We need a small foldable camera quadcopter, ready to fly, for beginners and teenagers who want to film from the air and carry the drone in a jacket or school bag. It flies indoors, and outdoors in dry, calm weather, from floors and short grass. The user unfolds it by hand, aims the camera by hand and changes the battery between flights. The battery must fit the 3.7 V USB charger that ships in the box.

Clip-on blade guards also ship in the box. Each has two barbed pegs that need slots of 3 × 2.2 mm, 13 mm apart, on the outer side of each rotor's housing.

Beginners crash. A broken arm or a worn drive must be replaceable with a small screwdriver, without soldering.

The maker is a toy company with its own plastics moulding shop and toolroom. It moulds no main housing wall under 0.9 mm, and its moulds carry at most one slide. Assembly is by hand at benches.

| Item | Target or limit |
|---|---|
| Yearly volume | 200,000 |
| Folded, propellers and landing gear on | within 195 × 195 × 110 mm |
| Take-off mass | at most 170 g |
| Flight time in hover | 20 minutes (0.33 h) |
| Electrical power for lift in hover | 15 W |
| Full thrust | at least 1.3 times the weight |
| Force to fold an arm, at the rotor | 2 to 6 N |
| Camera aim | level to at least 50° down, stays where it is set |
| Clear height under the camera, at any aim | at least 40 mm |

**Design reasoning**

**Lift from one cell**

Flight time and the 15 W limit come first, because they set the propeller, and the propeller sets the fold. I design for 135 g, but small housings with 1 mm walls add up quickly. My sum over the pieces is about 154 g, so I size the drive for that: 1.51 N, or 0.38 N a rotor.

A large, slow propeller is the cheapest way to lift. With four discs of 135 mm the ideal hover power is √(1.51³ / (2 × 1.2 × 0.0573)) = 5.0 W. I expect a real propeller to take 4.3 mN m at 5,100 rpm, which is 2.3 W, or 9.2 W for four. The simple alternative is a 65 mm propeller straight on the motor. Ideal power rises as one over the diameter, so the same blade quality would need 9.2 × 135/65 = 19 W at the shafts alone. That breaks the limit before any motor loss.

The large propeller needs gears. A brushed coreless motor of 8 × 16 mm gives 0.77 mN m at 1.4 A. A 9-tooth pinion on a 60-tooth gear gives 6.67 : 1, and at 88% the rotor gets 0.77 × 6.67 × 0.88 = 4.5 mN m against the 4.3 it needs. At full speed, 6,300 rpm, it needs 6.5 mN m, which is 1.1 at the motor and 2 A. The voltage is then 2 × 0.56 for the winding plus 2.55 for the speed, 3.67 V in all. That is all of the cell's nominal 3.7 V, so full thrust fades as the cell drains. Hover needs only 2.8 V.

Module 0.4 makes the gear 24.8 mm across, and the pod around it 28 mm. The pinion is polyamide and the gear acetal, a pair that runs well with little grease. The rotor shaft is hardened 420 steel in two oil-filled bronze bushes, 10.1 mm apart between centres. The propeller seat is pressed home on the shaft's collar and the gear on its shoulder. One grinding plunge sets the 13.5 mm between the collar's underside and that shoulder. The bushes measure 13.1 mm over their ends, so the end float is 0.4 mm without shims. Thrust, at most 0.58 N a rotor, goes down the shaft and through the gear's hub into the lower bush.

**Four propellers in one plane**

Each arm is a fixed stub on the body, then a short link that swings about an elbow and carries motor, gears and, 38.5 mm out, the propeller. With a level hinge pin, thrust would work on the latch or stop with 0.58 × 38.5 = 22 N mm, and any wear there would tip the rotor. With an upright pin thrust cannot turn the joint. In steady flight only the propeller's drag torque can, 6.5 N mm at most. I take the upright pin.

Folded, the front links turn 135° and point straight back. The rear links turn 101° and stand 34° outward. All blades lie fore and aft. I could raise one pair of propellers to let them pass, but that means a second link or a second shaft. Instead the rotor axes on each side lie 21.5 mm apart sideways, and the blades are about 22 mm wide. They lap by a hair where a high edge passes over a low trailing edge, and the 19° twist gives the room. One link mould then serves all four corners. The price is an order: the rear arms open first, unless a hand turns the propellers aside, and no rotor turns freely until all four are open.

**The elbow**

The post is moulded on the lower stub, and one screw draws the upper stub down on it. The arm's plugs set its diameter. The larger plug is 5.9 × 4.5 mm, 7.4 mm over its corners, and must pass through the link's bore. So the bore is at least 7.6 mm, and the post fills it.

A tongue on the link's cover presses a ridge with 45° flanks into one of two notches, open and folded. It bears on the track with about 8 N at 7.1 mm radius. With a friction of 0.15 I estimate 8 × 7.1 × 1.15 / 0.85 = 77 N mm to leave a notch, which is 77 / 38.5 = 2.0 N at the rotor and about twelve times the drag torque. A lug on the link gives both hard stops. The arm's four leads make a loose part-turn round the pivot screw's boss, inside a curb, which gives them slack for the swing.

Link and cover are ABS. Each needs one slide: the link for the barb of a hook, the cover for the window that takes it. The cover's slide also forms the two guard slots, 3 × 2.2 mm and 13 mm apart, in the pod's far wall.

**Body, battery and camera**

The body is a lower shell, a frame with the upper stubs, and a canopy with a top panel, all moulded in ABS with 1 mm walls. The flight board lies level over the battery.

Hover draws about 4.5 A with camera and radio, so 20 minutes takes 1.5 Ah. A 1,800 mAh pouch cell of 10 × 30 × 62 mm covers that. A belly hatch would need its own door and a loose lead to plug in. I put the cell in a welded case that slides in from the tail and finds its connector by itself. Its latch is a strip of the case's floor, 12 × 1.3 mm and 15 mm long. Lifting the 1 mm barb takes 3 × 2,200 × 2.2 / 15³ = 4.3 N. The same finger pulls on a 4 mm lip behind it.

The camera is a small drum on two trunnions. Squeezed O-rings hold its aim, and tabs stop it at level and at 60° down.

Legs under the pods would pass every landing through the elbows. Two polyamide skids snap into the belly instead and hold it 56 mm up. They carry the landing and come off by hand.

**Current and wiring**

A blocked motor would take 3.7 / 0.56 = 6.6 A. The controller reads a shunt for each motor, holds the mean to 2 A and stops a motor that stays blocked. That suits 2 A arm plugs. Four motors with the camera, lights and electronics come to 8.4 A, within the cell's 10 A. Front left and rear right turn clockwise, the other two anticlockwise, so their torques cancel.

**Building it and opening it again**

Each arm is built and tested on its own: bushes, motor, shaft, gear, then the cover with its light. Battery socket, Wi-Fi board, camera and flight board go down into the lower shell. The arms drop on their posts and are plugged in. The frame goes on with four pivot screws from below, and the canopy with four body screws. Skids, propellers and battery come last.

The spare part is a whole arm with two plugs. With the arms open and the propellers turned clear of the stubs, eight screws open the drone. The drawback is that all four arms are loose once the frame is off.

**Against the brief**

- Volume: not shown. Every made piece but the rotor shaft and the two circuit boards comes from a mould or a die, but 800,000 links a year need cavities, cycle times and bench hours worked out.
- Folded size: met, 174 × 171 × 96 mm within 195 × 195 × 110 mm.
- Mass: to be weighed. About 154 g by my sum is under the limit of 170 g, though above the 135 g I aim for.
- Flight time: to be tested. It takes 83% of a new cell, so an older one will fall short.
- Lift power: to be tested. 1.33 A × 2.8 V × 4 = 15 W, with no margin. Losses in leads and switches come on top, so mass must come off or the blade improve. The whole drone draws 16.7 W.
- Thrust: to be tested. 1.51 × (6,300 / 5,100)² = 2.3 N, 1.5 times the weight, at 3.7 V only. The 1.3 times asked for takes about 3.3 V at the motors, so the voltage drop under load has to be worked out.
- Folding force: to be tested. The estimated 2.0 N lies right on the lower limit, so the tongue must first be made stiffer.
- Camera aim: range met, 60° against 50°. Holding by friction is to be tested.
- Clear height: met, 49.9 mm against 40 mm, with the camera fully down.
- Charger: the voltage is met, the connector is open. The buyer must say whether its lead carries the same blade header as the drone; if not, the battery's plug must change.
- Guard slots: met, 3 × 2.2 mm at 13 mm.
- Repair: met with a screwdriver from the elbow outward, by changing the arm. A broken stub takes a new frame or lower shell.
- Walls and slides: met. Main walls are 1 mm, the battery case 0.9 mm, and no mould has more than one slide.

The weak spots are the mass, the thrust on a low cell, the elbow's soft tongue, and the pods, which are open above and below and let grit reach the gears. For floors and short grass their windows must be closed or screened before release, and the motor's cooling worked out anew.

design.py (build123d, millimetres) builds the pieces and their assembly, and ends with product, the parts list, where each made piece names the folder of its shop programs. Its other words: bodies: what moves as one, the first standing still; joins: how the copies of a body hold; joints: a tree, each at 0 in the pose drawn; after: joints that move first; holds_by: the pair that keeps a setting, or hand, or load; stops: copies that meet at the end of a range; couples: gears, screws, belts and cables; followers: pushed along until they touch; cables: drawn only; order: each copy with the way it comes from, and how far; show: about six seconds of the product at work; comes_out: pulls right out; limbs: a latch, tab or flap that bends as part of its piece; yearly: how many are made in a year; spec: the ratings, loads, sizes and flows of such a product; drives: what moves each axis; balances: it walks, flies, swims or balances. Part 1 of 3:

FILE: design.py
"""Body and arm pieces have z = 0 on the seam between frame and lower shell. Arm pieces have their origin on the elbow, +x toward the rotor."""
import functools
import math

from build123d import *


# Layout
SEAM_HEIGHT = 77.5
ELBOW_X, ELBOW_Y = 50, 53
LINK_LENGTH = 38.5
FRONT_FOLD, REAR_FOLD = 135, 101
# name, side, end, heading when open, turn from open to folded, rotor's sense from above
ARMS = [("front left", -1, 1, 135, FRONT_FOLD, -1), ("front right", 1, 1, 45, -FRONT_FOLD, 1),
        ("rear left", -1, -1, 225, -REAR_FOLD, 1), ("rear right", 1, -1, 315, REAR_FOLD, -1)]

# Mouldings and screws
WALL = 1
DRAFT, RIB_DRAFT = 1, 0.6
PLAY = 0.1
BIG_SCREW, BIG_LENGTH, BIG_PILOT, BIG_CLEAR = 1.7, 5, 1.35, 1.9
SMALL_SCREW, SMALL_LENGTH, SMALL_PILOT, SMALL_CLEAR = 1.4, 4, 1.1, 1.6
BIG_BOSS, SMALL_BOSS, SCREW_WELL, SCREW_FLOOR = 3.8, 3.2, 3.8, 1.2

# Body. A plan is: half width, nose y, where the front flank starts, its radius, where the rear flank starts, its radius, tail y, tail radius
BODY_PLAN = (27.2, 60.6, 25, 102, -25, 98, -59.3, 64)
RIDGE_PLAN = (17.6, 60.4, 32, 72, -25, 76, -52.8, 44)
PANEL_PLAN = (19.6, 60.6, 34, 300, -27, 76, -53.6, 51)
NOSE_CORNER, TAIL_CORNER = 1, 3
FRAME_TOP, BEVEL_FOOT, RIDGE_TOP, CROWN = 5, 8.5, 14.5, 15  # heights
CROWN_RADIUS, NOSE_SLOPE_FROM, NOSE_SLOPE_RADIUS, TAIL_SLOPE_FROM, TAIL_SLOPE_RADIUS = 130, 33, 120, -25, 450
REBATE = 1.6
PANE_X, PANE_Y, PANE_LENGTH, PANE_SUNK = (23.3, 26.1), (1, -9.5), 7.5, 0.2
STRAP_Y, STRAP_WIDTH, STRAP_TOP, STRAP_HOLLOW, PANEL_SCREW_X = 30, 4.6, 10, 19.2, 13
BODY_SCREW_X, BODY_SCREW_Y = 20.6, 38
SEAM_INSET, BILGE_INSET, KEEL_INSET = 0.3, 1.8, 4.5
BILGE, KEEL = -17.5, -21.5
FLOOR = KEEL + WALL
DECK = FRAME_TOP - WALL
DECK_WINDOWS = [(-22, 22, -27, 27), (-9, 9, -53, -31), (-9, 9, 39, 57)]
VENT_X, VENT_Y, VENT_SIZE = 7.5, range(-34, 20, 6), (12, 3.6)  # under the battery
WIFI_VENTS, WIFI_VENT_Y = [(-13, -9.4), (-7, 7), (9.4, 13)], 31.4

# Stubs and elbows
STUB_RADIUS, STUB_TAPER, STUB_LENGTH, STUB_BEVEL = 8.3, 4.7, 50, 2
SUNK_INSET, SUNK_DEPTH, SUNK_ROOT, SUNK_SLANT, SUNK_CORNER = 5, 0.35, 27, 33, 2.2
JAW_BOTTOM, JAW_TOP, JAW_CHAMFER, FORK_GAP = -11, -8.2, 1.2, 8.9
POST, POST_WELL, POST_SOCKET, SLEEVE = 7.6, 5.2, 0.8, 9.7  # the bore for the post lets the arm's plugs through
TRACK_INNER, TRACK_OUTER = 6.3, 8
RIDGE_HEIGHT, RIDGE_CREST, RIDGE_FLANK, DETENT_PRELOAD = 0.95, 0.7, 45, 0.4
LUG_INNER, LUG_OUTER, LUG_ANGLE, LUG_HEIGHT, STOP_ANGLE = 4.1, 6, 45, 3, 22

# Link, pod and motor cup
LINK_TOP, LINK_SEAM = -PLAY, -5.5
COVER_BOTTOM, COVER_TOP, COVER_FROM = LINK_SEAM - WALL, LINK_SEAM + 0.3, 16.2
TRACK_TOP = COVER_BOTTOM - PLAY
CUP_X, CUP_RADIUS, CUP_TOP, CUP_CHAMFER, CUP_BLEND = 23.9, 6.2, 8.5, 0.8, 0.65
LINK_END_RADIUS = 6.45
SLOT_WIDTH, SLOT_FROM, SLOT_DEPTH = 2.3, 3, 2.6
POD_RADIUS, POD_TOP, POD_BOTTOM, POD_CHAMFER = 14, -3, -16.5, 0.9
RIM_INNER, DISH_RADIUS, DISH_LOW, DISH_HIGH = 11.8, 10.6, -4, -1
DISH_WINDOWS, DISH_WINDOW, BOWL_WINDOWS, BOWL_WINDOW = (54, 126, 234, 306), (6.4, 10.3, 16), (38, 90, 142, 218, 270, 322), (7.2, 11, 16)
TOWER, TOWER_BORE, TOWER_TOP, TOWER_BOTTOM = 7.3, 4.2, 3, -9.7
COVER_SCREW_X, COVER_SCREW_Y, COVER_SCREW_LENGTH = 17.4, 4.4, 4.5
ARM_RIB, ARM_RIB_Y, ARM_RIB_BOTTOM, POD_RIB, POD_RIBS, POD_RIB_BOTTOM = 1.1, 3.8, -4, 1.2, (90, 150, 210, 270), -8.6
HOOK_THICK, HOOK_WIDTH, HOOK_BARB, HOOK_FACE, HOOK_END = 0.95, 4, 0.4, -9.2, -10.5  # holds the cover at the far side of the pod
GUARD_SLOT_Y, GUARD_SLOT_Z, GUARD_SLOT = 6.5, -8.6, (3, 2.2)  # for the barbed pegs of a blade guard
BOWL_VENT, WELL_CHAMFER, PARTITION_X = 9, 0.2, 21.35
TONGUE_TIP, TONGUE_TIP_WIDTH, TONGUE_THIN, TONGUE_KNEE, TONGUE_GAP, SLIT = 5.9, 8, 0.9, 11.5, 0.4, 1
LEAD_SLOT, CURB_RADIUS, CURB_TOP = (4.9, 6.15, 26), 7.05, 0.9
LENS_X, LENS_SPIGOT, LENS_DEPTH = 22.7, 7.1, 3.7
LIGHT_BOARD, LIGHT_BOARD_THICK, LIGHT_PAD, LIGHT_HOLE = 7, 0.8, (-2.2, 0.9), 0.6
LIGHT_SEAT = POD_BOTTOM - 0.6
LENS_RADIUS = LENS_SPIGOT / 2 + PLAY / 2 + WALL

# Drive: 8 x 16 coreless motor, module 0.4 spur stage, oil-filled bushes to ISO 2795
MOTOR_DIAMETER, MOTOR_LENGTH, MOTOR_SHAFT, MOTOR_SHAFT_OUT, MOTOR_FACE = 8, 16, 1, 4.2, -10
MODULE, PRESSURE_ANGLE, PINION_TEETH, GEAR_TEETH, PINION_SHIFT, BACKLASH = 0.4, 20, 9, 60, 0.4, 0.08
GEAR_CENTRES = 13.95  # the working distance of the shifted pair: its contact ratio is 1.37, and stays over 1 up to 0.18 further out
SADDLE_ANGLE, SADDLE_RIB_ANGLE, MOTOR_RIB, MOTOR_RIB_ANGLE = 56, 42, 1.3, 150
MOTOR_GRIP, SEAT_TAPER = 0.06, 0.08  # how far two ribs spring against the can's output end, and how much the seat closes toward the cap
MOTOR_X = LINK_LENGTH - GEAR_CENTRES
PINION_TIP, PINION_WIDTH, PINION_BORE, PINION_BOTTOM = 4.7, 3.4, 0.96, -14
GEAR_WIDTH, GEAR_RIM, GEAR_HUB, GEAR_BOTTOM, GEAR_BORE, SPOKES, SPOKE = 2.4, 10.4, 4, -14, 1.44, 6, 1.3
BUSH_BORE, BUSH_DIAMETER, BUSH_LENGTH, BUSH_SEAT, BUSH_PROUD = 2, 5, 3, 4.94, 0.2
SHAFT_WIRE, JOURNAL, COLLAR, COLLAR_HEIGHT, SHAFT_FOOT, SHAFT_END, SHAFT_TOP, END_FLOAT = 2.2, 1.96, 3.4, 0.8, 1.5, 1.7, 8.2, 0.4
SEAT_DIAMETER, SEAT_FLATS, SEAT_COLLAR, SEAT_BORE, SEAT_SHOULDER, SEAT_TOP = 5, 4, 6, 1.62, 7.8, 12.8
JOURNAL_FROM, JOURNAL_TO = TOWER_BOTTOM - BUSH_PROUD - END_FLOAT / 2, TOWER_TOP + BUSH_PROUD + END_FLOAT / 2
GEAR_HUB_LENGTH = JOURNAL_FROM - GEAR_BOTTOM
SEAT_BOTTOM, SEAT_BORE_END = JOURNAL_TO + COLLAR_HEIGHT, SHAFT_TOP + 0.3

# Propeller
PROP_RADIUS, PROP_TOP, LEADING_EDGE, HUB_DIAMETER, HUB_RECESS = 67.5, 18.5, 6.4, 8.2, 4.6
BLADE_CORNERS = [(LEADING_EDGE, 61, 20), (5.3, PROP_RADIUS, 2.4), (-3.7, PROP_RADIUS, 5.5), (-15.9, 21.5, 5), (-LEADING_EDGE, 4.5, 4)]
BLADE_STEP, BLADE_FRONT, BLADE_EDGE = 7.6, 8, 0.65
# from the hub outward: x of the section's rear end, drop at its front, drop at its rear, camber, thickness
BLADE_SECTIONS = [(-8, 1.3, 1.3, 1.3, 2.0), (-10.8, 1.1, 3.1, 1.5, 1.8), (-15, 0.9, 6.8, 1.8, 1.5), (-17.5, 0.8, 9.7, 1.8, 1.3), (-16, 0.7, 8.8, 1.6, 1.2),
                  (-13.6, 0.7, 7.5, 1.35, 1.1), (-11.5, 0.7, 6.2, 1.1, 1.05), (-9.4, 0.7, 5, 0.9, 1.0), (-7.4, 0.7, 4, 0.7, 0.95), (-5.4, 0.7, 3.2, 0.5, 0.9)]
ARROW_DEPTH, RECESS_CHAMFER = 0.25, 0.3
PROP_SCREW_Z = SEAT_TOP + SCREW_FLOOR

# Skids
SKID_X, SKID_Y, SKID_SPREAD, SKID_HALF_LENGTH, SKID_WIDTH, SKID_CORNER = 20, 25, 35.9, 38, 4.2, 9
SKID_THICK, SKID_FOOT = 4, 2.2
PEG_WIDTH, PEG_LENGTH, PEG_SLIT, BARB, BARB_LENGTH = 5.6, 5.5, 1.6, 0.5, 2.4
PEG_KEY, PEG_KEY_FROM, CRUSH_RIB_Y, CRUSH, BARB_PRELOAD = 1.2, 2.5, 1.25, 0.05, 0.12

# Battery: a 103060 pouch cell, 2 mm longer with its protection board
CELL_WIDTH, CELL_LENGTH, CELL_THICK, CELL_Y = 30, 62, 10, -12
CASE_WALL, CASE_HALF, CASE_FRONT, BAY_HALF, BAY_RAIL = 0.9, 16.1, 25, 16.4, 3.5
WELD_BEAD, WELD_FILM = (0.6, 0.3), (0.75, 0.12)  # width and height of the lid's energy director, as moulded and as melted
PAD_SIZE, PAD_THICK, CELL_GAP = (24, 44), 1, 0.4  # the cell is stuck on its pad, clear of the lid and so of the welding horn
CELL_BOTTOM = FLOOR + CASE_WALL + PAD_THICK
LID_BOTTOM = CELL_BOTTOM + CELL_THICK + CELL_GAP
RIM_TOP = LID_BOTTOM - WELD_FILM[1]
BAY_TOP = LID_BOTTOM + CASE_WALL + 3 * PLAY
SOCKET_TOP = BAY_TOP - 2 * PLAY
CASE_CORNER, CASE_LEAD_IN, CASE_TAIL_TOP = 1.2, 1, -0.6
PULL_LIP, PULL_LIP_THICK, PULL_LIP_WIDTH = 4, 1.3, 18
LATCH_WIDTH, LATCH_THICK, LATCH_ROOT, LATCH_FACE, LATCH_BARB, LATCH_LENGTH, LATCH_PLAY, LATCH_LIFT = 12, 1.3, -36, -51, 1, 4, 0.35, 1.3
PLUG_WIDTH, PLUG_BOTTOM, PLUG_FACE, PLUG_GAP, PLUG_LEAD_IN, BLADE_X, BLADE_Z = 12, -17, 26, 0.3, 0.6, 2.6, -13  # a connector pair bought to these sizes
SOCKET_FACE = PLUG_FACE + PLUG_GAP
BULKHEAD_Y = SOCKET_FACE + 1.1
GUIDE_RIB, SOCKET_KEEPER, RAMP = (11, -55.5, -30.8), (5.2, 26.5, 31), 30
LIP_X, LIP_LENGTH, LIP_TOP = 14.9, 5, -5.4
STOP_X, STOP_HEIGHT, GUSSET_X = 14, 7.5, 8.2

# Camera and its Wi-Fi board
CAMERA_Y, CAMERA_Z, CAMERA_RADIUS, CAMERA_HALF, CAMERA_WALL, CAMERA_TILT = 48.6, -17.5, 7.5, 9.5, 1.15, 60
SNOUT_RADIUS, SNOUT_REACH, TRUNNION, TRUNNION_END, TAB_RADIUS, TAB_WIDTH = 4.2, 9.2, 4, 14.6, 5, 1.4
RING_CORD, CRADLE_X, CRADLE_THICK = 1.5, 10.75, 1.4
SENSOR_BLOCK, SENSOR_FROM, SENSOR_TO, OPTIC = 8, -1, 3, 6
WIFI_Y, WIFI_WIDTH, WIFI_HEIGHT, WIFI_THICK = 35.8, 26, 20, 0.8

# Flight board, with JST PH sockets for the motors and Molex PicoBlade sockets for lights and camera
BOARD_HALF, BOARD_FRONT, BOARD_REAR, BOARD_CORNERS, BOARD_THICK, BOARD_TOP = 22.5, 22, -30, (1.5, 8), 0.8, -4
BOARD_BOTTOM = BOARD_TOP - BOARD_THICK
BOARD_SCREW_X, BOARD_SCREW_Y = 19, 9.2
ARM_SOCKET_X, ARM_SOCKET_Y = 19.6, 16.5  # their tails pass beside the battery
PH_PITCH, PH_HOLE, PH_HEIGHT, PH_MATED, PH_TAIL = 2, 0.75, 6, 8, 3.4
LIGHT_SOCKET_X, LIGHT_SOCKET_Y, CAMERA_SOCKET_Y = 12, 9.2, 14.2
PICO_PITCH, PICO_HOLE, PICO_HEIGHT, PICO_MATED, PICO_TAIL = 1.25, 0.5, 4.2, 5.4, 2.3
SUPPLY_PAD_Y, SUPPLY_HOLE, AERIAL_PAD, AERIAL_HOLE = 19.3, 1.2, (11, -27), 0.6
BAROMETER, FOAM_SIZE, FOAM_HOLE, FOAM_THICK, FOAM_SQUEEZE, FOAM_CAP, FOAM_CORNER = (-17.3, 0), 10.2, 4, 3, 0.8, 6.4, 1
SWITCH_FACE, PLUNGER, PLUNGER_OUT, SWITCH_TRAVEL = 22, 3.5, 3.3, 0.25
SWITCH_PINS, SWITCH_LEGS = (SWITCH_FACE - 2.6, 2.25, 1), (SWITCH_FACE - 5.1, 3.5, 1.3)  # x, y and hole of a PTS645
BUTTON, BUTTON_FLANGE, BUTTON_PLAY, BUTTON_FROM, BUTTON_TO = 5.6, 7.8, 0.3, 23.2, 27.9

BODY_SCREWS = [(sx * BODY_SCREW_X, sy * BODY_SCREW_Y) for sy in (1, -1) for sx in (-1, 1)]
PANEL_SCREWS = [(sx * PANEL_SCREW_X, sy * STRAP_Y) for sy in (1, -1) for sx in (-1, 1)]
BOARD_SCREWS = [(sx * BOARD_SCREW_X, sy * BOARD_SCREW_Y) for sy in (1, -1) for sx in (-1, 1)]
COVER_SCREWS = [(COVER_SCREW_X, sy * COVER_SCREW_Y) for sy in (1, -1)]
SKID_SOCKETS = [(sx * SKID_X, sy * SKID_Y) for sy in (1, -1) for sx in (-1, 1)]
STUBS = [Location((sx * ELBOW_X, sy * ELBOW_Y, 0), (0, 0, heading)) for _, sx, sy, heading, _, _ in ARMS]
ARM_SOCKETS = [Location((sx * ARM_SOCKET_X, sy * ARM_SOCKET_Y, BOARD_TOP), (0, 0, 90 * sx)) for _, sx, sy, *_ in ARMS]
LIGHT_SOCKETS = [Location((sx * LIGHT_SOCKET_X, sy * LIGHT_SOCKET_Y, BOARD_TOP)) for _, sx, sy, *_ in ARMS]
TAIL_CENTRE = (0, BODY_PLAN[6] + BODY_PLAN[7])
PH_PINS = [(side * PH_PITCH / 2, 0) for side in (-1, 1)]
LIGHT_PINS = [(side * PICO_PITCH / 2, 0) for side in (-1, 1)]
PICO_PINS = [(PICO_PITCH * (k - 1.5), 0) for k in range(4)]
BOTTOM = (Align.CENTER, Align.CENTER, Align.MIN)


# Sketches and features that several pieces share

def polar(radius, angle):
    return radius * math.cos(math.radians(angle)), radius * math.sin(math.radians(angle))


def tan(angle):
    return math.tan(math.radians(angle))


def rect(x0, x1, y0, y1, corner=0):
    with BuildSketch() as s:
        with Locations(((x0 + x1) / 2, (y0 + y1) / 2)):
            RectangleRounded(abs(x1 - x0), abs(y1 - y0), corner) if corner else Rectangle(abs(x1 - x0), abs(y1 - y0))
    return s.sketch


def disc(diameter, x=0, y=0):
    with BuildSketch() as s:
        with Locations((x, y)):
            Circle(diameter / 2)
    return s.sketch


def sector(inner, outer, half_angle, about=0):
    with BuildSketch() as s:
        with BuildLine():
            ThreePointArc(*[polar(outer, about + k * half_angle) for k in (-1, 0, 1)])
            ThreePointArc(*[polar(inner, about + k * half_angle) for k in (-1, 0, 1)])
            for k in (-1, 1):
                Line(polar(inner, about + k * half_angle), polar(outer, about + k * half_angle))
        make_face()
    return s.sketch


def two_flats(diameter, across):
    with BuildSketch() as s:
        Circle(diameter / 2)
        Rectangle(across, 2 * diameter, mode=Mode.INTERSECT)
    return s.sketch


def drafted(sketch, start, end, angle=DRAFT):
    """The sketch, laid at height start and drawn to height end; it narrows on the way."""
    with BuildPart() as p:
        extrude(sketch, abs(end - start), dir=(0, 0, 1), taper=angle)
        if end < start:
            mirror(about=Plane.XY, mode=Mode.REPLACE)
    return p.part.moved(Location((0, 0, start)))


def prism(sketch, start, end):
    return drafted(sketch, start, end, 0)


def turned(*corners):
    """A solid of revolution about z through (radius, height) corners."""
    with BuildPart() as p:
        with BuildSketch(Plane.XZ):
            with BuildLine():
                Polyline(*corners, close=True)
            make_face()
        revolve(axis=Axis.Z)
    return p.part


def across(x0, x1, *corners):
    """A prism along x through (y, z) corners."""
    with BuildPart() as p:
        with BuildSketch(Plane.YZ.offset(min(x0, x1))):
            Polygon(*corners, align=None)
        extrude(amount=abs(x1 - x0), dir=(1, 0, 0))
    return p.part


def pilot_hole(diameter, mouth, floor, draft=0):
    """A blind hole for a thread-forming screw, with a lead-in."""
    lead, end = math.copysign(0.2, floor - mouth), diameter / 2 - abs(floor - mouth) * tan(draft)
    return turned((0, mouth - lead), (diameter / 2 + 0.2, mouth - lead), (diameter / 2 + 0.2, mouth), (diameter / 2, mouth + lead), (end, floor), (0, floor))


def ruled(*levels):
    """A ruled loft through (sketch, height) levels."""
    with BuildPart() as p:
        loft([sketch.moved(Location((0, 0, z))) for sketch, z in levels], ruled=True)
    return p.part


def plan(sizes, inset=0, nose_out=0):
    """An outline of the body seen from above: flat nose, bowed flanks, round tail."""
    half, nose, front_from, front_radius, rear_from, rear_radius, tail, tail_radius = sizes
    half, nose, tail = half - inset, nose - inset + nose_out, tail + inset
    front_radius, rear_radius, tail_radius = front_radius - inset, rear_radius - inset, tail_radius - inset
    nose_x = half - front_radius + math.sqrt(front_radius ** 2 - (nose - front_from) ** 2)
    flank, stern = Vector(half - rear_radius, rear_from), Vector(0, tail + tail_radius)
    gap = (stern - flank).length
    along = (rear_radius ** 2 - tail_radius ** 2 + gap ** 2) / (2 * gap)
    way = (stern - flank).normalized()
    corner = flank + way * along + Vector(way.Y, -way.X) * math.sqrt(rear_radius ** 2 - along ** 2)
    with BuildSketch() as s:
        with BuildLine():
            Line((-nose_x, nose), (nose_x, nose))
            for side in (1, -1):
                RadiusArc((side * nose_x, nose), (side * half, front_from), side * front_radius)
                Line((side * half, front_from), (side * half, rear_from))
                RadiusArc((side * half, rear_from), (side * corner.X, corner.Y), side * rear_radius)
            ThreePointArc((corner.X, corner.Y), (0, tail), (-corner.X, corner.Y))
        make_face()
        fillet(s.vertices().group_by(Axis.Y)[0], TAIL_CORNER)
        fillet(s.vertices().group_by(Axis.Y)[-1], NOSE_CORNER)
    return s.sketch


def stub_plan(inset=0, length=STUB_LENGTH):
    """A stub seen from above: round at the elbow, widening toward the body along -x."""
    radius = STUB_RADIUS - inset
    x, y = polar(radius, 90 - STUB_TAPER)
    root = y + (length + x) * tan(STUB_TAPER)
    with BuildSketch() as s:
        with BuildLine():
            ThreePointArc((x, -y), (radius, 0), (x, y))
            Polyline((x, y), (-length, root), (-length, -root), (x, -y))
        make_face()
    return s.sketch


def link_plan(inset=0):
    """A link seen from above: it carries the stub's taper on to the motor cup."""
    eye, end = STUB_RADIUS - inset, LINK_END_RADIUS - inset
    angle = math.degrees(math.acos((eye - end) / CUP_X))
    (x0, y0), (x1, y1) = polar(eye, angle), polar(end, angle)
    with BuildSketch() as s:
        with BuildLine():
            ThreePointArc((x0, y0), (-eye, 0), (x0, -y0))
            ThreePointArc((CUP_X + x1, -y1), (CUP_X + end, 0), (CUP_X + x1, y1))
            for side in (1, -1):
                Line((x0, side * y0), (CUP_X + x1, side * y1))
        make_face()
    return s.sketch


# Canopy and top panel

@functools.cache
def roof(depth=0):
    """All that lies under the crowned top of the body, lowered by depth."""
    half, run = 30, 34
    top = CROWN - depth
    fall = lambda radius, reach: radius - math.sqrt(radius ** 2 - reach ** 2)
    with BuildPart() as p:
        with BuildLine(Plane.YZ) as spine:
            RadiusArc((TAIL_SLOPE_FROM - run, top - fall(TAIL_SLOPE_RADIUS, run)), (TAIL_SLOPE_FROM, top), TAIL_SLOPE_RADIUS)
            Line((TAIL_SLOPE_FROM, top), (NOSE_SLOPE_FROM, top))
            RadiusArc((NOSE_SLOPE_FROM, top), (NOSE_SLOPE_FROM + run, top - fall(NOSE_SLOPE_RADIUS, run)), NOSE_SLOPE_RADIUS)
        with BuildSketch(Plane(spine.line @ 0, x_dir=(-1, 0, 0), z_dir=spine.line % 0)):
            with BuildLine():
                edge = -fall(CROWN_RADIUS, half)
                ThreePointArc((-half, edge), (0, 0), (half, edge))
                Polyline((half, edge), (half, -CROWN), (-half, -CROWN), (-half, edge))
            make_face()
        sweep(path=spine.line)
    return p.part


@functools.cache
def canopy_skin(inset=0):
    """Skirt and bevel of the canopy; with an inset, the room in it."""
    sink, foot = inset * 0.55, FRAME_TOP - bool(inset)
    lean = (BEVEL_FOOT - FRAME_TOP) * tan(1.5 * DRAFT)
    return ruled((plan(BODY_PLAN, inset - lean), foot), (plan(BODY_PLAN, inset), BEVEL_FOOT - sink), (plan(RIDGE_PLAN, inset), RIDGE_TOP - sink))


def canopy_window():
    return plan(PANEL_PLAN, REBATE, nose_out=-0.4)


def make_canopy():
    with BuildPart() as pocket:
        add(prism(plan(PANEL_PLAN, -PLAY / 2, nose_out=2), FRAME_TOP, CROWN + 1))
        add(roof(WALL), mode=Mode.SUBTRACT)
    with BuildPart() as room:
        add(canopy_skin(WALL))
        add(roof(2 * WALL), mode=Mode.INTERSECT)
    with BuildPart() as inner:  # straps for the panel, and bosses for the body screws
        with Locations((0, STRAP_Y), (0, -STRAP_Y)):
            add(drafted(rect(-30, 30, -STRAP_WIDTH / 2, STRAP_WIDTH / 2), CROWN, STRAP_TOP - WALL))
        with Locations(*BODY_SCREWS):
            add(drafted(disc(BIG_BOSS + 2 * (CROWN - FRAME_TOP) * tan(DRAFT)), CROWN, FRAME_TOP))
        add(canopy_skin(WALL / 2), mode=Mode.INTERSECT)
        with Locations((0, STRAP_Y), (0, -STRAP_Y)):
            for side in (1, -1):
                add(drafted(rect(side * STRAP_HOLLOW, side * 30, WALL - STRAP_WIDTH / 2 + 0.1, STRAP_WIDTH / 2 - WALL - 0.1), STRAP_TOP - WALL, CROWN), mode=Mode.SUBTRACT)
        with Locations(*BODY_SCREWS):
            add(drafted(disc(BIG_BOSS), FRAME_TOP, 0))
    with BuildPart() as p:
        add(canopy_skin())
        add(room.part, mode=Mode.SUBTRACT)
        add(inner.part)
        for side in (1, -1):
            for y in PANE_Y:
                add(prism(rect(side * PANE_X[0], side * PANE_X[1], y - PANE_LENGTH / 2, y + PANE_LENGTH / 2), FRAME_TOP, CROWN), mode=Mode.SUBTRACT)
        add(pocket.part, mode=Mode.SUBTRACT)
        with BuildPart(mode=Mode.SUBTRACT):
            add(prism(canopy_window(), FRAME_TOP, CROWN + 1))
            with Locations((0, STRAP_Y), (0, -STRAP_Y)):
                add(prism(rect(-30, 30, -STRAP_WIDTH, STRAP_WIDTH), 0, STRAP_TOP), mode=Mode.SUBTRACT)
        with Locations(*PANEL_SCREWS):
            add(prism(disc(SMALL_CLEAR), FRAME_TOP, STRAP_TOP + 1), mode=Mode.SUBTRACT)
        with Locations(*BODY_SCREWS):
            add(pilot_hole(BIG_PILOT, 0, BEVEL_FOOT + 1, RIB_DRAFT), mode=Mode.SUBTRACT)
    return p.part


def bevel_height(x, inset=0):
    """How high the canopy's bevel lies over x, along its straight flank."""
    return BEVEL_FOOT - 0.55 * inset + (BODY_PLAN[0] - inset - x) * (RIDGE_TOP - BEVEL_FOOT) / (BODY_PLAN[0] - RIDGE_PLAN[0])


def make_side_window():
    """Two smoked panes on one strip, through which a status light shows. It lies as on the right, with y = 0 between the panes."""
    x0, x1, half = PANE_X[0] + PLAY, PANE_X[1] - PLAY, (PANE_Y[0] - PANE_Y[1]) / 2
    with BuildPart() as p:
        with BuildSketch(Plane.XZ):
            top = [(x, bevel_height(x, WALL)) for x in (x1, x0 - 0.8)]
            Polygon(*top, *[(x, z - 1.2) for x, z in reversed(top)], align=None)
        extrude(amount=half + PANE_LENGTH / 2 + WALL, both=True)
        with BuildSketch(Plane.XZ.offset(half), Plane.XZ.offset(-half)):
            Polygon((x1, bevel_height(x1) - PANE_SUNK), (x0, bevel_height(x0) - PANE_SUNK), (x0, bevel_height(x0, WALL) - 0.5), (x1, bevel_height(x1, WALL) - 0.5), align=None)
        extrude(amount=PANE_LENGTH / 2 - PLAY, both=True)
    return p.part


def make_top_panel():
    with BuildPart() as p:
        add(prism(plan(PANEL_PLAN, PLAY / 2), FRAME_TOP, CROWN + 1))
        add(roof(), mode=Mode.INTERSECT)
        add(roof(WALL), mode=Mode.SUBTRACT)
        with Locations(*PANEL_SCREWS):
            add(drafted(disc(SMALL_BOSS + 0.2), CROWN - 1.3, STRAP_TOP))
            add(pilot_hole(SMALL_PILOT, STRAP_TOP, STRAP_TOP + SMALL_LENGTH - WALL + 0.5), mode=Mode.SUBTRACT)
    return p.part


# Frame with the upper stubs

@functools.cache
def frame_skin(inset=0):
    """The frame's outside; with an inset, the room under it."""
    foot, top, knee = -bool(inset), FRAME_TOP - inset, FRAME_TOP - STUB_BEVEL - 0.4 * inset
    with BuildPart() as stub:
        add(drafted(stub_plan(inset), foot, knee))
        add(drafted(stub_plan(inset + (knee - foot) * tan(DRAFT), STUB_LENGTH - (knee - foot) * tan(DRAFT)), knee, top - 0.3 * inset, 45))
    with BuildPart() as p:
        add(ruled((plan(BODY_PLAN, SEAM_INSET + inset), foot), (plan(BODY_PLAN, SEAM_INSET + inset + (top - foot) * tan(DRAFT)), top)))
        with Locations(*STUBS):
            add(stub.part)
    return p.part


def sunk_panel(side):
    """The shallow panel on a stub; its inner end runs along the body."""
    with BuildSketch() as s:
        add(stub_plan(SUNK_INSET))
        with Locations(Location((-SUNK_ROOT, 0, 0), (0, 0, side * SUNK_SLANT))):
            Rectangle(60, 60, align=(Align.MAX, Align.CENTER), mode=Mode.SUBTRACT)
        fillet(s.vertices().sort_by(Axis.X)[:2], SUNK_CORNER)
    return s.sketch


def along_x(diameter, x0, x1, y=0, z=0):
    return prism(disc(diameter), x0, x1).moved(Location((0, y, z), (0, 90, 0)))


def button_hole():
    return along_x(BUTTON + 2 * BUTTON_PLAY, BUTTON_FROM, BUTTON_TO + 1)


def foam_cap(inset=0):
    """A cup under the deck, which presses on the sensor foam and shuts its hole; with an inset, the room in it."""
    bottom, top = BOARD_TOP + FOAM_THICK - FOAM_SQUEEZE + inset, FRAME_TOP + bool(inset)
    return drafted(disc(FOAM_CAP - 2 * inset + 2 * (top - bottom) * tan(DRAFT), *BAROMETER), top, bottom)


def guide_rib(side):
    """The roof of the battery bay's mouth, with a ramp that leads the battery in."""
    x, y0, y1 = GUIDE_RIB
    with BuildPart() as p:
        add(drafted(rect(side * x - 0.58, side * x + 0.58, y0, y1), FRAME_TOP, BAY_TOP, RIB_DRAFT))
        add(across(-CASE_HALF, CASE_HALF, (y0, 0), (y0, BAY_TOP), (y0 - BAY_TOP / tan(RAMP), BAY_TOP)), mode=Mode.SUBTRACT)
    return p.part


def make_frame():
    with BuildPart() as p:
        add(frame_skin())
        add(frame_skin(WALL), mode=Mode.SUBTRACT)
        for stub, arm in zip(STUBS, ARMS):
            with Locations(stub):
                add(prism(sunk_panel(math.copysign(1, arm[4])), FRAME_TOP - SUNK_DEPTH, FRAME_TOP + 1), mode=Mode.SUBTRACT)
        with Locations(*STUBS):  # bosses for the pivot screws
            add(drafted(disc(BIG_BOSS + 0.2), DECK + 0.2, -POST_SOCKET))
            add(pilot_hole(BIG_PILOT, -POST_SOCKET, DECK - 0.2), mode=Mode.SUBTRACT)
        for window in DECK_WINDOWS:
            add(prism(rect(*window, 2), DECK - 1, FRAME_TOP + 1), mode=Mode.SUBTRACT)
        add(prism(rect(DECK_WINDOWS[0][0], BAROMETER[0], BAROMETER[1] - FOAM_CAP / 2 + 0.5, BAROMETER[1] + FOAM_CAP / 2 - 0.5), DECK, FRAME_TOP))
        add(foam_cap())
        add(foam_cap(WALL), mode=Mode.SUBTRACT)
        with Locations(*BODY_SCREWS):
            add(prism(disc(BIG_BOSS + 2 * PLAY), DECK - 1, FRAME_TOP + 1), mode=Mode.SUBTRACT)
        for side in (1, -1):
            add(guide_rib(side))
            x, y0, y1 = SOCKET_KEEPER  # keeps the battery socket down
            add(drafted(rect(side * x - 0.6, side * x + 0.6, y0, y1), FRAME_TOP, BAY_TOP, RIB_DRAFT))
            keeper = rect(side * (CRADLE_X - 0.1), side * (CRADLE_X + CRADLE_THICK + 0.1), CAMERA_Y - 4, CAMERA_Y + 4)
            add(drafted(keeper, DECK + 0.2, CAMERA_Z + 2 * PLAY, RIB_DRAFT))
        add(along_x(TRUNNION + 2 * PLAY, -TRUNNION_END, TRUNNION_END, CAMERA_Y, CAMERA_Z), mode=Mode.SUBTRACT)
        keeper = rect(-WIFI_WIDTH / 2, WIFI_WIDTH / 2, WIFI_Y - 0.55, WIFI_Y + 0.55)  # keeps the Wi-Fi board down
        add(drafted(keeper, DECK + 0.2, FLOOR + WIFI_HEIGHT + 3 * PLAY, RIB_DRAFT))
        add(button_hole(), mode=Mode.SUBTRACT)
    return p.part


# Lower shell with the lower stubs

@functools.cache
def belly(inset=0):
    """The body under the seam; with an inset, the room in it."""
    top = bool(inset)
    lean = (BILGE_INSET - SEAM_INSET) / BILGE
    return ruled((plan(BODY_PLAN, KEEL_INSET + 0.55 * inset), KEEL + inset), (plan(BODY_PLAN, BILGE_INSET + inset), BILGE + 0.35 * inset),
                 (plan(BODY_PLAN, SEAM_INSET + inset + top * lean), top))


@functools.cache
def lower_stub(inset=0):
    top, bottom, knee = bool(inset), JAW_BOTTOM + inset, JAW_BOTTOM + JAW_CHAMFER + 0.4 * inset
    with BuildPart() as p:
        add(drafted(stub_plan(inset), top, knee))
        add(drafted(stub_plan(inset + (top - knee) * tan(DRAFT), STUB_LENGTH - (top - knee) * tan(DRAFT)), knee, bottom, 45))
    return p.part


def beside_link(fold, near, far, reach):
    """A strip along the folded link, on the side of the stub's root."""
    side = math.copysign(1, fold)
    return rect(-reach / 2, reach, side * near, side * far).rotate(Axis.Z, fold)


def fork_wall(fold):
    return drafted(beside_link(fold, FORK_GAP, FORK_GAP + 1.4, 40), JAW_BOTTOM - 1, 2, RIB_DRAFT)


def fork(fold):
    """The room in which the link swings."""
    with BuildPart() as p:
        add(prism(beside_link(fold, -12, FORK_GAP + 0.7, 28), JAW_TOP, 1))
        add(fork_wall(fold), mode=Mode.SUBTRACT)
    return p.part


def detent_ridge(inner, outer, height, crest):
    """A radial ridge under the link cover's tongue, or the notch that takes it."""
    flank = (height + 0.2) / tan(RIDGE_FLANK)
    with BuildPart() as p:
        with BuildSketch(Plane.YZ.offset(inner)):
            low, high = COVER_BOTTOM - height, COVER_BOTTOM + 0.2
            Polygon((-crest / 2, low), (crest / 2, low), (crest / 2 + flank, high), (-crest / 2 - flank, high), align=None)
        extrude(amount=outer - inner)
    return p.part


def elbow_seat(fold):
    """Post, detent track and both stops of one elbow."""
    side, floor = math.copysign(1, fold), JAW_BOTTOM + WALL / 2
    with BuildPart() as p:
        lean = (TRACK_TOP - floor) * tan(DRAFT)
        add(turned((TRACK_INNER - lean, floor), (TRACK_OUTER + lean / 2, floor), (TRACK_OUTER, TRACK_TOP), (TRACK_INNER, TRACK_TOP)))
        add(lower_stub(), mode=Mode.INTERSECT)
        for angle in (180 - side * (LUG_ANGLE + STOP_ANGLE / 2), 180 + fold + side * (LUG_ANGLE + STOP_ANGLE / 2)):
            add(prism(sector(POST / 2 - 0.5, TRACK_INNER + 0.5, STOP_ANGLE / 2, angle), floor, TRACK_TOP - 0.3))
        # the ridge sits on the notch's flanks, with its tongue bent by the preload
        notch = detent_ridge(TRACK_INNER - 0.6, TRACK_OUTER + 1, RIDGE_HEIGHT - DETENT_PRELOAD + PLAY, RIDGE_CREST - 2 * PLAY / tan(RIDGE_FLANK))
        for angle in (0, fold):
            add(notch.rotate(Axis.Z, angle), mode=Mode.SUBTRACT)
        top = POST / 2 - (TRACK_TOP - floor) * tan(RIB_DRAFT) + TRACK_TOP * tan(RIB_DRAFT)
        add(turned((0, floor), (POST / 2, floor), (top, -0.4), (top - 0.3, -PLAY), (BIG_BOSS / 2 + 0.15, -PLAY), (BIG_BOSS / 2 + 0.1, -POST_SOCKET), (0, -POST_SOCKET)))
    return p.part


def screw_well(bottom, seat, diameter=SCREW_WELL):
    """A well from below, up to the face that a screw's head bears on, and the hole beyond."""
    return turned((0, bottom - 1), (diameter / 2 + (seat - bottom + 1) * tan(RIB_DRAFT), bottom - 1), (diameter / 2, seat),
                  (BIG_CLEAR / 2, seat), (BIG_CLEAR / 2, seat + SCREW_FLOOR + 0.5), (0, seat + SCREW_FLOOR + 0.5))


def bay():
    """The battery's way in from the tail."""
    return drafted(rect(-BAY_HALF + (FLOOR - 1) * tan(DRAFT), BAY_HALF - (FLOOR - 1) * tan(DRAFT), -64, BULKHEAD_Y - (FLOOR - 1) * tan(DRAFT) - 0.25), 1, FLOOR)


def bay_lip(side):
    """A lip on the boss of a board screw, which reaches over the battery's lid."""
    outer = BAY_HALF + 1.7
    with BuildPart() as p:
        add(drafted(rect(side * LIP_X, side * outer, -LIP_LENGTH / 2, LIP_LENGTH / 2), FLOOR - WALL / 2, LIP_TOP, RIB_DRAFT))
    return p.part


def under_lip(side):
    """The room under a lip, with the ramp at its rear end; it runs down through a window in the floor."""
    half, rise = LIP_LENGTH / 2 + 0.3, LIP_TOP - BAY_TOP - CASE_WALL
    knee = rise / tan(RAMP) - LIP_LENGTH / 2 + 0.2
    with BuildPart() as p:
        add(drafted(rect(side * (LIP_X - 0.4), side * (BAY_HALF + 0.45), -half, half), KEEL - 1, LIP_TOP, RIB_DRAFT))
        add(across(-BOARD_HALF, BOARD_HALF, (-half, BAY_TOP + (knee + half) * tan(RAMP)), (knee, BAY_TOP), (half, BAY_TOP), (half, 0), (-half, 0)), mode=Mode.SUBTRACT)
    return p.part


def crush_rib(top):
    """A small rib up the outer or inner wall of a skid's socket, with a lead-in."""
    crest = SKID_THICK / 2 - CRUSH
    with BuildPart() as p:
        with BuildSketch(Plane.XY.offset(KEEL)):
            Polygon((crest, -0.15), (crest + 0.4, -0.55), (crest + 0.4, 0.55), (crest, 0.15), align=None)
        extrude(amount=top - KEEL)
        with BuildSketch(Plane.XZ):
            Polygon((crest + 0.4, KEEL), (crest - 0.1, KEEL + 1), (crest - 0.1, KEEL), align=None)
        extrude(amount=1, both=True, mode=Mode.SUBTRACT)
    return p.part


def skid_socket():
    """As on the right. Its outer corners are filled, so that a skid goes in one way only, and four crush ribs take up the play."""
    x, y, top = SKID_THICK / 2 + 0.2, PEG_WIDTH / 2 + 0.15, KEEL + PEG_LENGTH + 0.5
    with BuildPart() as p:
        add(drafted(rect(-x, x, -y, y), KEEL - 0.5, top, RIB_DRAFT))
        for end in (1, -1):
            key = rect(SKID_THICK / 2 - PEG_KEY + 0.15, x, end * (PEG_WIDTH / 2 - PEG_KEY + 0.15), end * y)
            add(prism(key, KEEL + PEG_KEY_FROM + 0.3, top), mode=Mode.SUBTRACT)
            with Locations(*[Location((0, end * CRUSH_RIB_Y, 0), (0, 0, angle)) for angle in (0, 180)]):
                add(crush_rib(top), mode=Mode.SUBTRACT)
    return p.part


@functools.cache
def belly_openings():
    """All that is open toward the floor: screw wells, vents, skid sockets, and the windows of lips, latch and camera."""
    with BuildPart() as p:
        with Locations(*BODY_SCREWS):
            add(screw_well(KEEL, -SCREW_FLOOR))
        with Locations(*STUBS):
            add(screw_well(JAW_BOTTOM, -POST_SOCKET - SCREW_FLOOR, POST_WELL))
        with Locations(*[(side * VENT_X, y) for side in (1, -1) for y in VENT_Y]):
            add(prism(rect(-VENT_SIZE[0] / 2, VENT_SIZE[0] / 2, -VENT_SIZE[1] / 2, VENT_SIZE[1] / 2, 0.9), KEEL - 1, FLOOR + 0.5))
        for x0, x1 in WIFI_VENTS:
            add(prism(rect(x0, x1, WIFI_VENT_Y - VENT_SIZE[1] / 2, WIFI_VENT_Y + VENT_SIZE[1] / 2, 0.9), KEEL - 1, FLOOR + 0.5))
        with Locations(*[Location((x, y, 0), (0, 0, 0 if x > 0 else 180)) for x, y in SKID_SOCKETS]):
            add(skid_socket())
        with Locations((0, BOARD_SCREW_Y), (0, -BOARD_SCREW_Y)):
            for side in (1, -1):
                add(under_lip(side))
        add(prism(rect(-LATCH_WIDTH / 2 - 2, LATCH_WIDTH / 2 + 2, LATCH_FACE - LATCH_PLAY, LATCH_FACE + 10, 1.5), KEEL - 1, FLOOR + 0.5))
        add(drafted(rect(-CRADLE_X - 0.09, CRADLE_X + 0.09, CAMERA_Y - CAMERA_RADIUS - 0.6, 64), KEEL - 1, CAMERA_Z + SNOUT_RADIUS + 1))
    return p.part


def make_lower_shell():
    with BuildPart() as inner:
        add(drafted(rect(-BAY_HALF - 1.15, BAY_HALF + 1.15, -64, BULKHEAD_Y + 1.15), KEEL, FLOOR + BAY_RAIL, RIB_DRAFT))
        add(drafted(rect(-PLUG_WIDTH / 2 - 3, PLUG_WIDTH / 2 + 3, SOCKET_FACE, BULKHEAD_Y + 1.15), KEEL, BAY_TOP - 1, RIB_DRAFT))
        with Locations(*BODY_SCREWS):
            add(drafted(disc(SCREW_WELL + 2.5), KEEL, 0, RIB_DRAFT))
        with Locations(*BOARD_SCREWS):
            add(drafted(disc(SMALL_BOSS + 0.5), KEEL, BOARD_BOTTOM, RIB_DRAFT))
        with Locations(*SKID_SOCKETS):
            x, y = SKID_THICK / 2 + 1.4, PEG_WIDTH / 2 + 1.4
            add(drafted(rect(-x, x, -y, y), KEEL, KEEL + PEG_LENGTH + BARB_PRELOAD))
        for side in (1, -1):
            with BuildPart():  # a gusset behind each post of the battery socket
                add(drafted(rect(side * GUSSET_X - 0.55, side * GUSSET_X + 0.55, BULKHEAD_Y, WIFI_Y - 3), KEEL, BLADE_Z + 3, RIB_DRAFT))
                add(across(-PLUG_WIDTH, PLUG_WIDTH, (BULKHEAD_Y + 0.5, BLADE_Z + 3), (WIFI_Y - 3, FLOOR), (WIFI_Y - 3, BLADE_Z + 3)), mode=Mode.SUBTRACT)
            add(drafted(rect(side * (WIFI_WIDTH / 2 - 1.5), side * (WIFI_WIDTH / 2 + 1.5), WIFI_Y - 1.8, WIFI_Y + 1.8), KEEL, FLOOR + 8))
            add(drafted(rect(side * (CRADLE_X - 0.5), side * (CRADLE_X + CRADLE_THICK), CAMERA_Y - 5, CAMERA_Y + 5), KEEL, CAMERA_Z))
        with BuildSketch(Plane.YZ.offset(TRUNNION_END - TAB_WIDTH / 2)):  # stops for the camera's tabs
            with Locations((CAMERA_Y, CAMERA_Z)):
                near, far, low = polar(TRUNNION / 2 + 0.7, 90 - CAMERA_TILT), polar(TAB_RADIUS + 0.3, 90 - CAMERA_TILT), KEEL - CAMERA_Z
                Polygon((near[0] - 0.1, low), (far[0] + 0.1, low), far, near, align=None)
                Polygon((-TAB_RADIUS - 0.4, low), (-TRUNNION / 2 - 0.4, low), (-TRUNNION / 2 - 0.5, 0), (-TAB_RADIUS - 0.3, 0), align=None)
        stops = extrude(amount=TAB_WIDTH / 2, both=True)
        mirror(stops, about=Plane.YZ)
        add(belly(WALL / 2), mode=Mode.INTERSECT)
        add(along_x(TRUNNION + 2 * PLAY, -CRADLE_X - 2, CRADLE_X + 2, CAMERA_Y, CAMERA_Z), mode=Mode.SUBTRACT)
        slot = rect(-WIFI_WIDTH / 2 - 0.25, WIFI_WIDTH / 2 + 0.25, WIFI_Y - 0.65, WIFI_Y + 0.65)
        add(drafted(slot, FLOOR + 9, FLOOR, RIB_DRAFT), mode=Mode.SUBTRACT)
        add(plug_notch(BULKHEAD_Y), mode=Mode.SUBTRACT)
    with BuildPart() as p:
        add(belly())
        with Locations(*STUBS):
            add(lower_stub())
        add(belly(WALL), mode=Mode.SUBTRACT)
        for stub, arm in zip(STUBS, ARMS):
            with BuildPart(mode=Mode.PRIVATE) as room:
                add(lower_stub(WALL))
                add(fork_wall(arm[4]), mode=Mode.SUBTRACT)
            with Locations(stub):
                add(room.part, mode=Mode.SUBTRACT)
                add(fork(arm[4]), mode=Mode.SUBTRACT)
                add(elbow_seat(arm[4]))
        add(inner.part)
        add(bay(), mode=Mode.SUBTRACT)
        for side in (1, -1):
            with Locations((0, BOARD_SCREW_Y), (0, -BOARD_SCREW_Y)):
                add(bay_lip(side))
            # the battery's nose lands on two ribs, before its plug bottoms in the socket
            add(drafted(rect(side * STOP_X - 0.62, side * STOP_X + 0.62, CASE_FRONT, WIFI_Y - 1), FLOOR, FLOOR + STOP_HEIGHT))
        add(belly_openings(), mode=Mode.SUBTRACT)
        with Locations(*BOARD_SCREWS):
            add(pilot_hole(SMALL_PILOT, BOARD_BOTTOM, BOARD_BOTTOM - 6), mode=Mode.SUBTRACT)
        add(button_hole(), mode=Mode.SUBTRACT)
    return p.part


# Link and its cover

@functools.cache
def link_skin(inset=0):
    """Arm, motor cup and pod of a link; with an inset, the room under them."""
    foot = LINK_SEAM - bool(inset)
    cup, cap, rim = CUP_RADIUS - inset, CUP_TOP - inset, POD_RADIUS - inset
    ease = 1 - 0.6 * inset
    with BuildPart() as p:
        add(drafted(link_plan(inset), foot, LINK_TOP - inset))
        chamfer(p.edges().group_by(Axis.Z)[-1], 0.2)
        with Locations((CUP_X, 0)):
            waist = cup - (cap - LINK_TOP) * tan(DRAFT)
            add(turned((0, LINK_TOP - 2), (cup, LINK_TOP - 2), (waist, cap - CUP_CHAMFER * ease), (waist - CUP_CHAMFER * ease, cap), (0, cap)))
        with Locations((LINK_LENGTH, 0)):
            top, edge = POD_TOP - inset, POD_CHAMFER * ease
            add(turned((0, foot), (rim, foot), (rim - 0.05, top - edge), (rim - 0.05 - edge, top), (RIM_INNER + 0.35 * inset, top),
                       (DISH_RADIUS + 0.1 * inset, DISH_LOW - 1.15 * inset), (TOWER / 2 - 0.6, DISH_HIGH - 1.1 * inset), (0, DISH_HIGH - 1.1 * inset)))
    return p.part


@functools.cache
def link_openings():
    """All that is open upward: the cap's six slots, the upper bush's seat and the tower's bore."""
    seat, depth = BUSH_SEAT / 2, BUSH_LENGTH - BUSH_PROUD
    with BuildPart() as p:
        with BuildSketch(Plane.XY.offset(CUP_TOP - SLOT_DEPTH)):
            with Locations((CUP_X, 0)):
                with PolarLocations(SLOT_FROM + 3, 6):
                    SlotOverall(6, SLOT_WIDTH)
        extrude(amount=SLOT_DEPTH + 1)
        with Locations((LINK_LENGTH, 0)):
            add(turned((0, TOWER_TOP + 0.2), (seat + 0.2, TOWER_TOP + 0.2), (seat + 0.2, TOWER_TOP), (seat, TOWER_TOP - 0.3), (seat, TOWER_TOP - depth),
                       (TOWER_BORE / 2, TOWER_TOP - depth), (TOWER_BORE / 2 - 0.1, TOWER_BOTTOM + depth), (0, TOWER_BOTTOM + depth)))
    return p.part


def motor_rib(crest, back):
    """The section of a rib that bears on the motor's can with a narrow crest."""
    with BuildSketch() as s:
        half = [(crest - 0.3, 0.15), (crest + 0.2, MOTOR_RIB / 2), (back, MOTOR_RIB / 2)]
        Polygon(*[(x, -y) for x, y in half], *reversed(half), align=None)
    return s.sketch

def motor_seat():
    """The can lies against two ribs of a stiff saddle on the gear's side, down to its output end. Two free ribs press it there, and two pads stop its end."""
    radius, end, cap = MOTOR_DIAMETER / 2 - MOTOR_GRIP / 2, MOTOR_FACE + MOTOR_LENGTH, CUP_TOP - 0.85
    with BuildPart() as p:
        with Locations((MOTOR_X, 0)):
            add(drafted(sector(radius + 0.15, radius + 1.5, SADDLE_ANGLE), cap, TOWER_BOTTOM, RIB_DRAFT))
            for side in (1, -1):
                add(drafted(motor_rib(radius, radius + 0.9), cap, TOWER_BOTTOM, RIB_DRAFT).rotate(Axis.Z, side * SADDLE_RIB_ANGLE))
                angle = side * MOTOR_RIB_ANGLE
                add(drafted(motor_rib(radius, radius + 1.65), cap, TOWER_BOTTOM, RIB_DRAFT).rotate(Axis.Z, angle))
                add(drafted(rect(radius + 1, radius + 2.1, -ARM_RIB / 2, ARM_RIB / 2), cap - 0.1, LINK_TOP - 0.5, RIB_DRAFT).rotate(Axis.Z, angle))
                add(drafted(rect(radius + 1, radius + 4, -ARM_RIB / 2, ARM_RIB / 2), LINK_TOP - 0.5, COVER_TOP + PLAY, RIB_DRAFT).rotate(Axis.Z, angle))
                add(prism(rect(radius - 0.8, radius + 0.5, -0.5, 0.5), end, cap).rotate(Axis.Z, 180 - angle))
        with Locations((MOTOR_X + MOTOR_GRIP / 2, 0)):
            add(turned((0, TOWER_BOTTOM), (radius + 0.2, TOWER_BOTTOM), (radius, TOWER_BOTTOM + 0.5), (radius - SEAT_TAPER, end), (0, end)), mode=Mode.SUBTRACT)
    return p.part


def pod_ribs():
    """They brace the tower against the rim and the motor's saddle, and their ends locate the cover's bowl."""
    hub, rim, end = TOWER / 2 - 0.4, POD_RADIUS - WALL / 2, POD_RADIUS - WALL - 2 * PLAY
    with BuildPart() as p:
        for angle in POD_RIBS:
            add(drafted(rect(hub - 0.5, POD_RADIUS, -POD_RIB / 2, POD_RIB / 2), DISH_HIGH, POD_RIB_BOTTOM, RIB_DRAFT).rotate(Axis.Z, angle))
        for angle in POD_RIBS[1:3]:  # pads where two ribs meet the arm's walls
            add(prism(sector(DISH_RADIUS, POD_RADIUS, 7, angle), LINK_SEAM, DISH_HIGH))
        add(turned((hub, DISH_HIGH - 0.8), (DISH_RADIUS, DISH_LOW - 0.6), (RIM_INNER + 0.2, POD_TOP - 0.6), (rim - 0.2, POD_TOP - 0.8), (rim, LINK_SEAM), (end, LINK_SEAM),
                   (end - 0.05, LINK_SEAM - 0.9), (end - 3.5, POD_RIB_BOTTOM), (hub, POD_RIB_BOTTOM)), mode=Mode.INTERSECT)
        saddle = MOTOR_DIAMETER / 2 + 0.5 - GEAR_CENTRES
        with BuildPart():
            add(drafted(rect(saddle, -hub, -POD_RIB / 2 + 0.05, POD_RIB / 2 - 0.05), DISH_HIGH, POD_RIB_BOTTOM, RIB_DRAFT))
            add(turned((0, 0), (0, DISH_HIGH - 0.8), (hub, DISH_HIGH - 0.8), (DISH_RADIUS, DISH_LOW - 0.6), (DISH_RADIUS, 0)), mode=Mode.SUBTRACT)
    return p.part


def cover_hook():
    """It hangs from the pod's rim, and its barb springs into a window of the bowl."""
    wall = POD_RADIUS - WALL - 0.05
    outer, root = wall - PLAY, POD_TOP - 0.7
    inner = outer - HOOK_THICK
    with BuildPart() as p:
        add(turned((inner - 0.06, root), (wall + 0.3, root), (wall + 0.3, LINK_SEAM), (outer, LINK_SEAM), (outer, HOOK_FACE), (wall + HOOK_BARB, HOOK_FACE),
                   (wall + HOOK_BARB, HOOK_FACE - 0.25), (outer - 0.05, HOOK_END), (inner + 0.02, HOOK_END)))
        add(drafted(rect(DISH_RADIUS, POD_RADIUS + 1, -HOOK_WIDTH / 2, HOOK_WIDTH / 2), root, HOOK_END, RIB_DRAFT), mode=Mode.INTERSECT)
    return p.part


def link_eye():
    """The pivot's sleeve, the lug for both stops, the skirt that rides on the track, and a curb that keeps the leads' loop out of the gap under the frame."""
    with BuildPart() as p:
        add(drafted(link_plan(), LINK_SEAM, COVER_BOTTOM))
        add(drafted(link_plan(WALL), COVER_BOTTOM, LINK_SEAM), mode=Mode.SUBTRACT)
        add(prism(rect(COVER_FROM - 2 * PLAY, LINK_LENGTH, -POD_RADIUS, POD_RADIUS), COVER_BOTTOM, LINK_SEAM), mode=Mode.SUBTRACT)
        add(drafted(disc(SLEEVE), LINK_TOP - 0.5, COVER_BOTTOM, RIB_DRAFT))
        add(turned((LEAD_SLOT[1], LINK_TOP), (CURB_RADIUS, LINK_TOP), (CURB_RADIUS, CURB_TOP - 0.3), (CURB_RADIUS - 0.3, CURB_TOP), (LEAD_SLOT[1], CURB_TOP)))
        add(drafted(sector(LUG_INNER + 0.2, LUG_OUTER + 0.15, LUG_ANGLE + 2, 180), LINK_TOP - 0.5, COVER_BOTTOM, RIB_DRAFT))
        add(drafted(sector(LUG_INNER, LUG_OUTER, LUG_ANGLE, 180), COVER_BOTTOM, COVER_BOTTOM - LUG_HEIGHT, RIB_DRAFT))
    return p.part


def make_link():
    seat, depth = BUSH_SEAT / 2, BUSH_LENGTH - BUSH_PROUD
    with BuildPart() as blend:
        with Locations((CUP_X, 0)):
            add(turned((0, LINK_TOP - 0.5), (CUP_RADIUS + CUP_BLEND, LINK_TOP - 0.5), (CUP_RADIUS + CUP_BLEND, LINK_TOP), (CUP_RADIUS - 0.2, LINK_TOP + 2), (0, LINK_TOP + 2)))
        add(drafted(link_plan(0.4), LINK_TOP - 0.5, CUP_TOP), mode=Mode.INTERSECT)
        with Locations((CUP_X - CUP_RADIUS + 0.9, 0)):  # the swelling over the motor's leads
            top = CUP_TOP - SLOT_DEPTH - 0.5
            add(turned((0, LINK_TOP - 0.5), (2.5, LINK_TOP - 0.5), (1.8, top - 0.6), (1.2, top), (0, top)))
    with BuildPart() as p:
        add(link_skin())
        add(blend.part)
        add(link_skin(WALL), mode=Mode.SUBTRACT)
        add(motor_seat())
        with Locations((LINK_LENGTH, 0)):
            for angle in DISH_WINDOWS:
                add(prism(sector(*DISH_WINDOW, angle), LINK_SEAM - 1, 0), mode=Mode.SUBTRACT)
            add(pod_ribs())
            add(cover_hook())
            waist = DISH_HIGH - WALL
            add(turned((0, TOWER_BOTTOM), (TOWER / 2 - 0.15, TOWER_BOTTOM), (TOWER / 2, waist), (TOWER / 2 - 0.1, TOWER_TOP), (0, TOWER_TOP)))
            add(turned((0, TOWER_BOTTOM), (seat + 0.2, TOWER_BOTTOM), (seat, TOWER_BOTTOM + 0.3), (seat, TOWER_BOTTOM + depth), (0, TOWER_BOTTOM + depth)), mode=Mode.SUBTRACT)
        add(link_openings(), mode=Mode.SUBTRACT)
        add(link_eye())
        with Locations((0, ARM_RIB_Y), (0, -ARM_RIB_Y)):
            add(drafted(rect(1.5, COVER_SCREW_X, -ARM_RIB / 2, ARM_RIB / 2), LINK_TOP - 0.5, ARM_RIB_BOTTOM, RIB_DRAFT))
        add(drafted(disc(POST + 1.5 * PLAY), COVER_BOTTOM, 1, RIB_DRAFT), mode=Mode.SUBTRACT)
        add(prism(sector(*LEAD_SLOT), LINK_TOP - 2, 1), mode=Mode.SUBTRACT)
        # the plugs pass through the pivot's bore, and their leads slip through this slit into the slot; the post then shuts it
        add(drafted(rect(POST / 2 - 1, LEAD_SLOT[0] + 0.5, -SLIT / 2 - 0.08, SLIT / 2 + 0.08), COVER_BOTTOM, 1, RIB_DRAFT), mode=Mode.SUBTRACT)
        with Locations(*COVER_SCREWS):
            add(drafted(disc(SMALL_BOSS + 0.1), LINK_TOP - 0.5, COVER_TOP, RIB_DRAFT))
            add(pilot_hole(SMALL_PILOT, COVER_TOP, LINK_TOP - WALL, RIB_DRAFT), mode=Mode.SUBTRACT)
    return p.part


@functools.cache
def bowl(inset=0):
    """The well for gear and pinion; with an inset, the room in it."""
    top, bottom = LINK_SEAM + bool(inset), POD_BOTTOM + inset
    with BuildPart() as p:
        for x, radius, edge in ((LINK_LENGTH, POD_RADIUS - inset, POD_CHAMFER * (1.3 - 0.6 * inset)), (CUP_X, CUP_RADIUS - inset, WELL_CHAMFER)):
            with Locations((x, 0)):
                low = radius - (top - bottom) * tan(DRAFT)
                add(turned((0, top), (radius, top), (low, bottom + edge), (low - edge, bottom), (0, bottom)))
    return p.part


def bowl_side_windows(reach=POD_RADIUS + 1):
    """In the far wall, above the gear: the window for the link's hook, and the two slots for a blade guard."""
    x0, x1, half = LINK_LENGTH + POD_RADIUS - 4, LINK_LENGTH + reach, HOOK_WIDTH / 2 + 2 * PLAY
    with BuildPart() as p:
        with BuildSketch(Plane.YZ.offset(x0)):
            add(rect(-half, half, HOOK_END - PLAY, HOOK_FACE + PLAY / 2, 0.2))
            with Locations((GUARD_SLOT_Y, GUARD_SLOT_Z), (-GUARD_SLOT_Y, GUARD_SLOT_Z)):
                RectangleRounded(*GUARD_SLOT, 0.5)
        extrude(amount=x1 - x0)
    return p.part
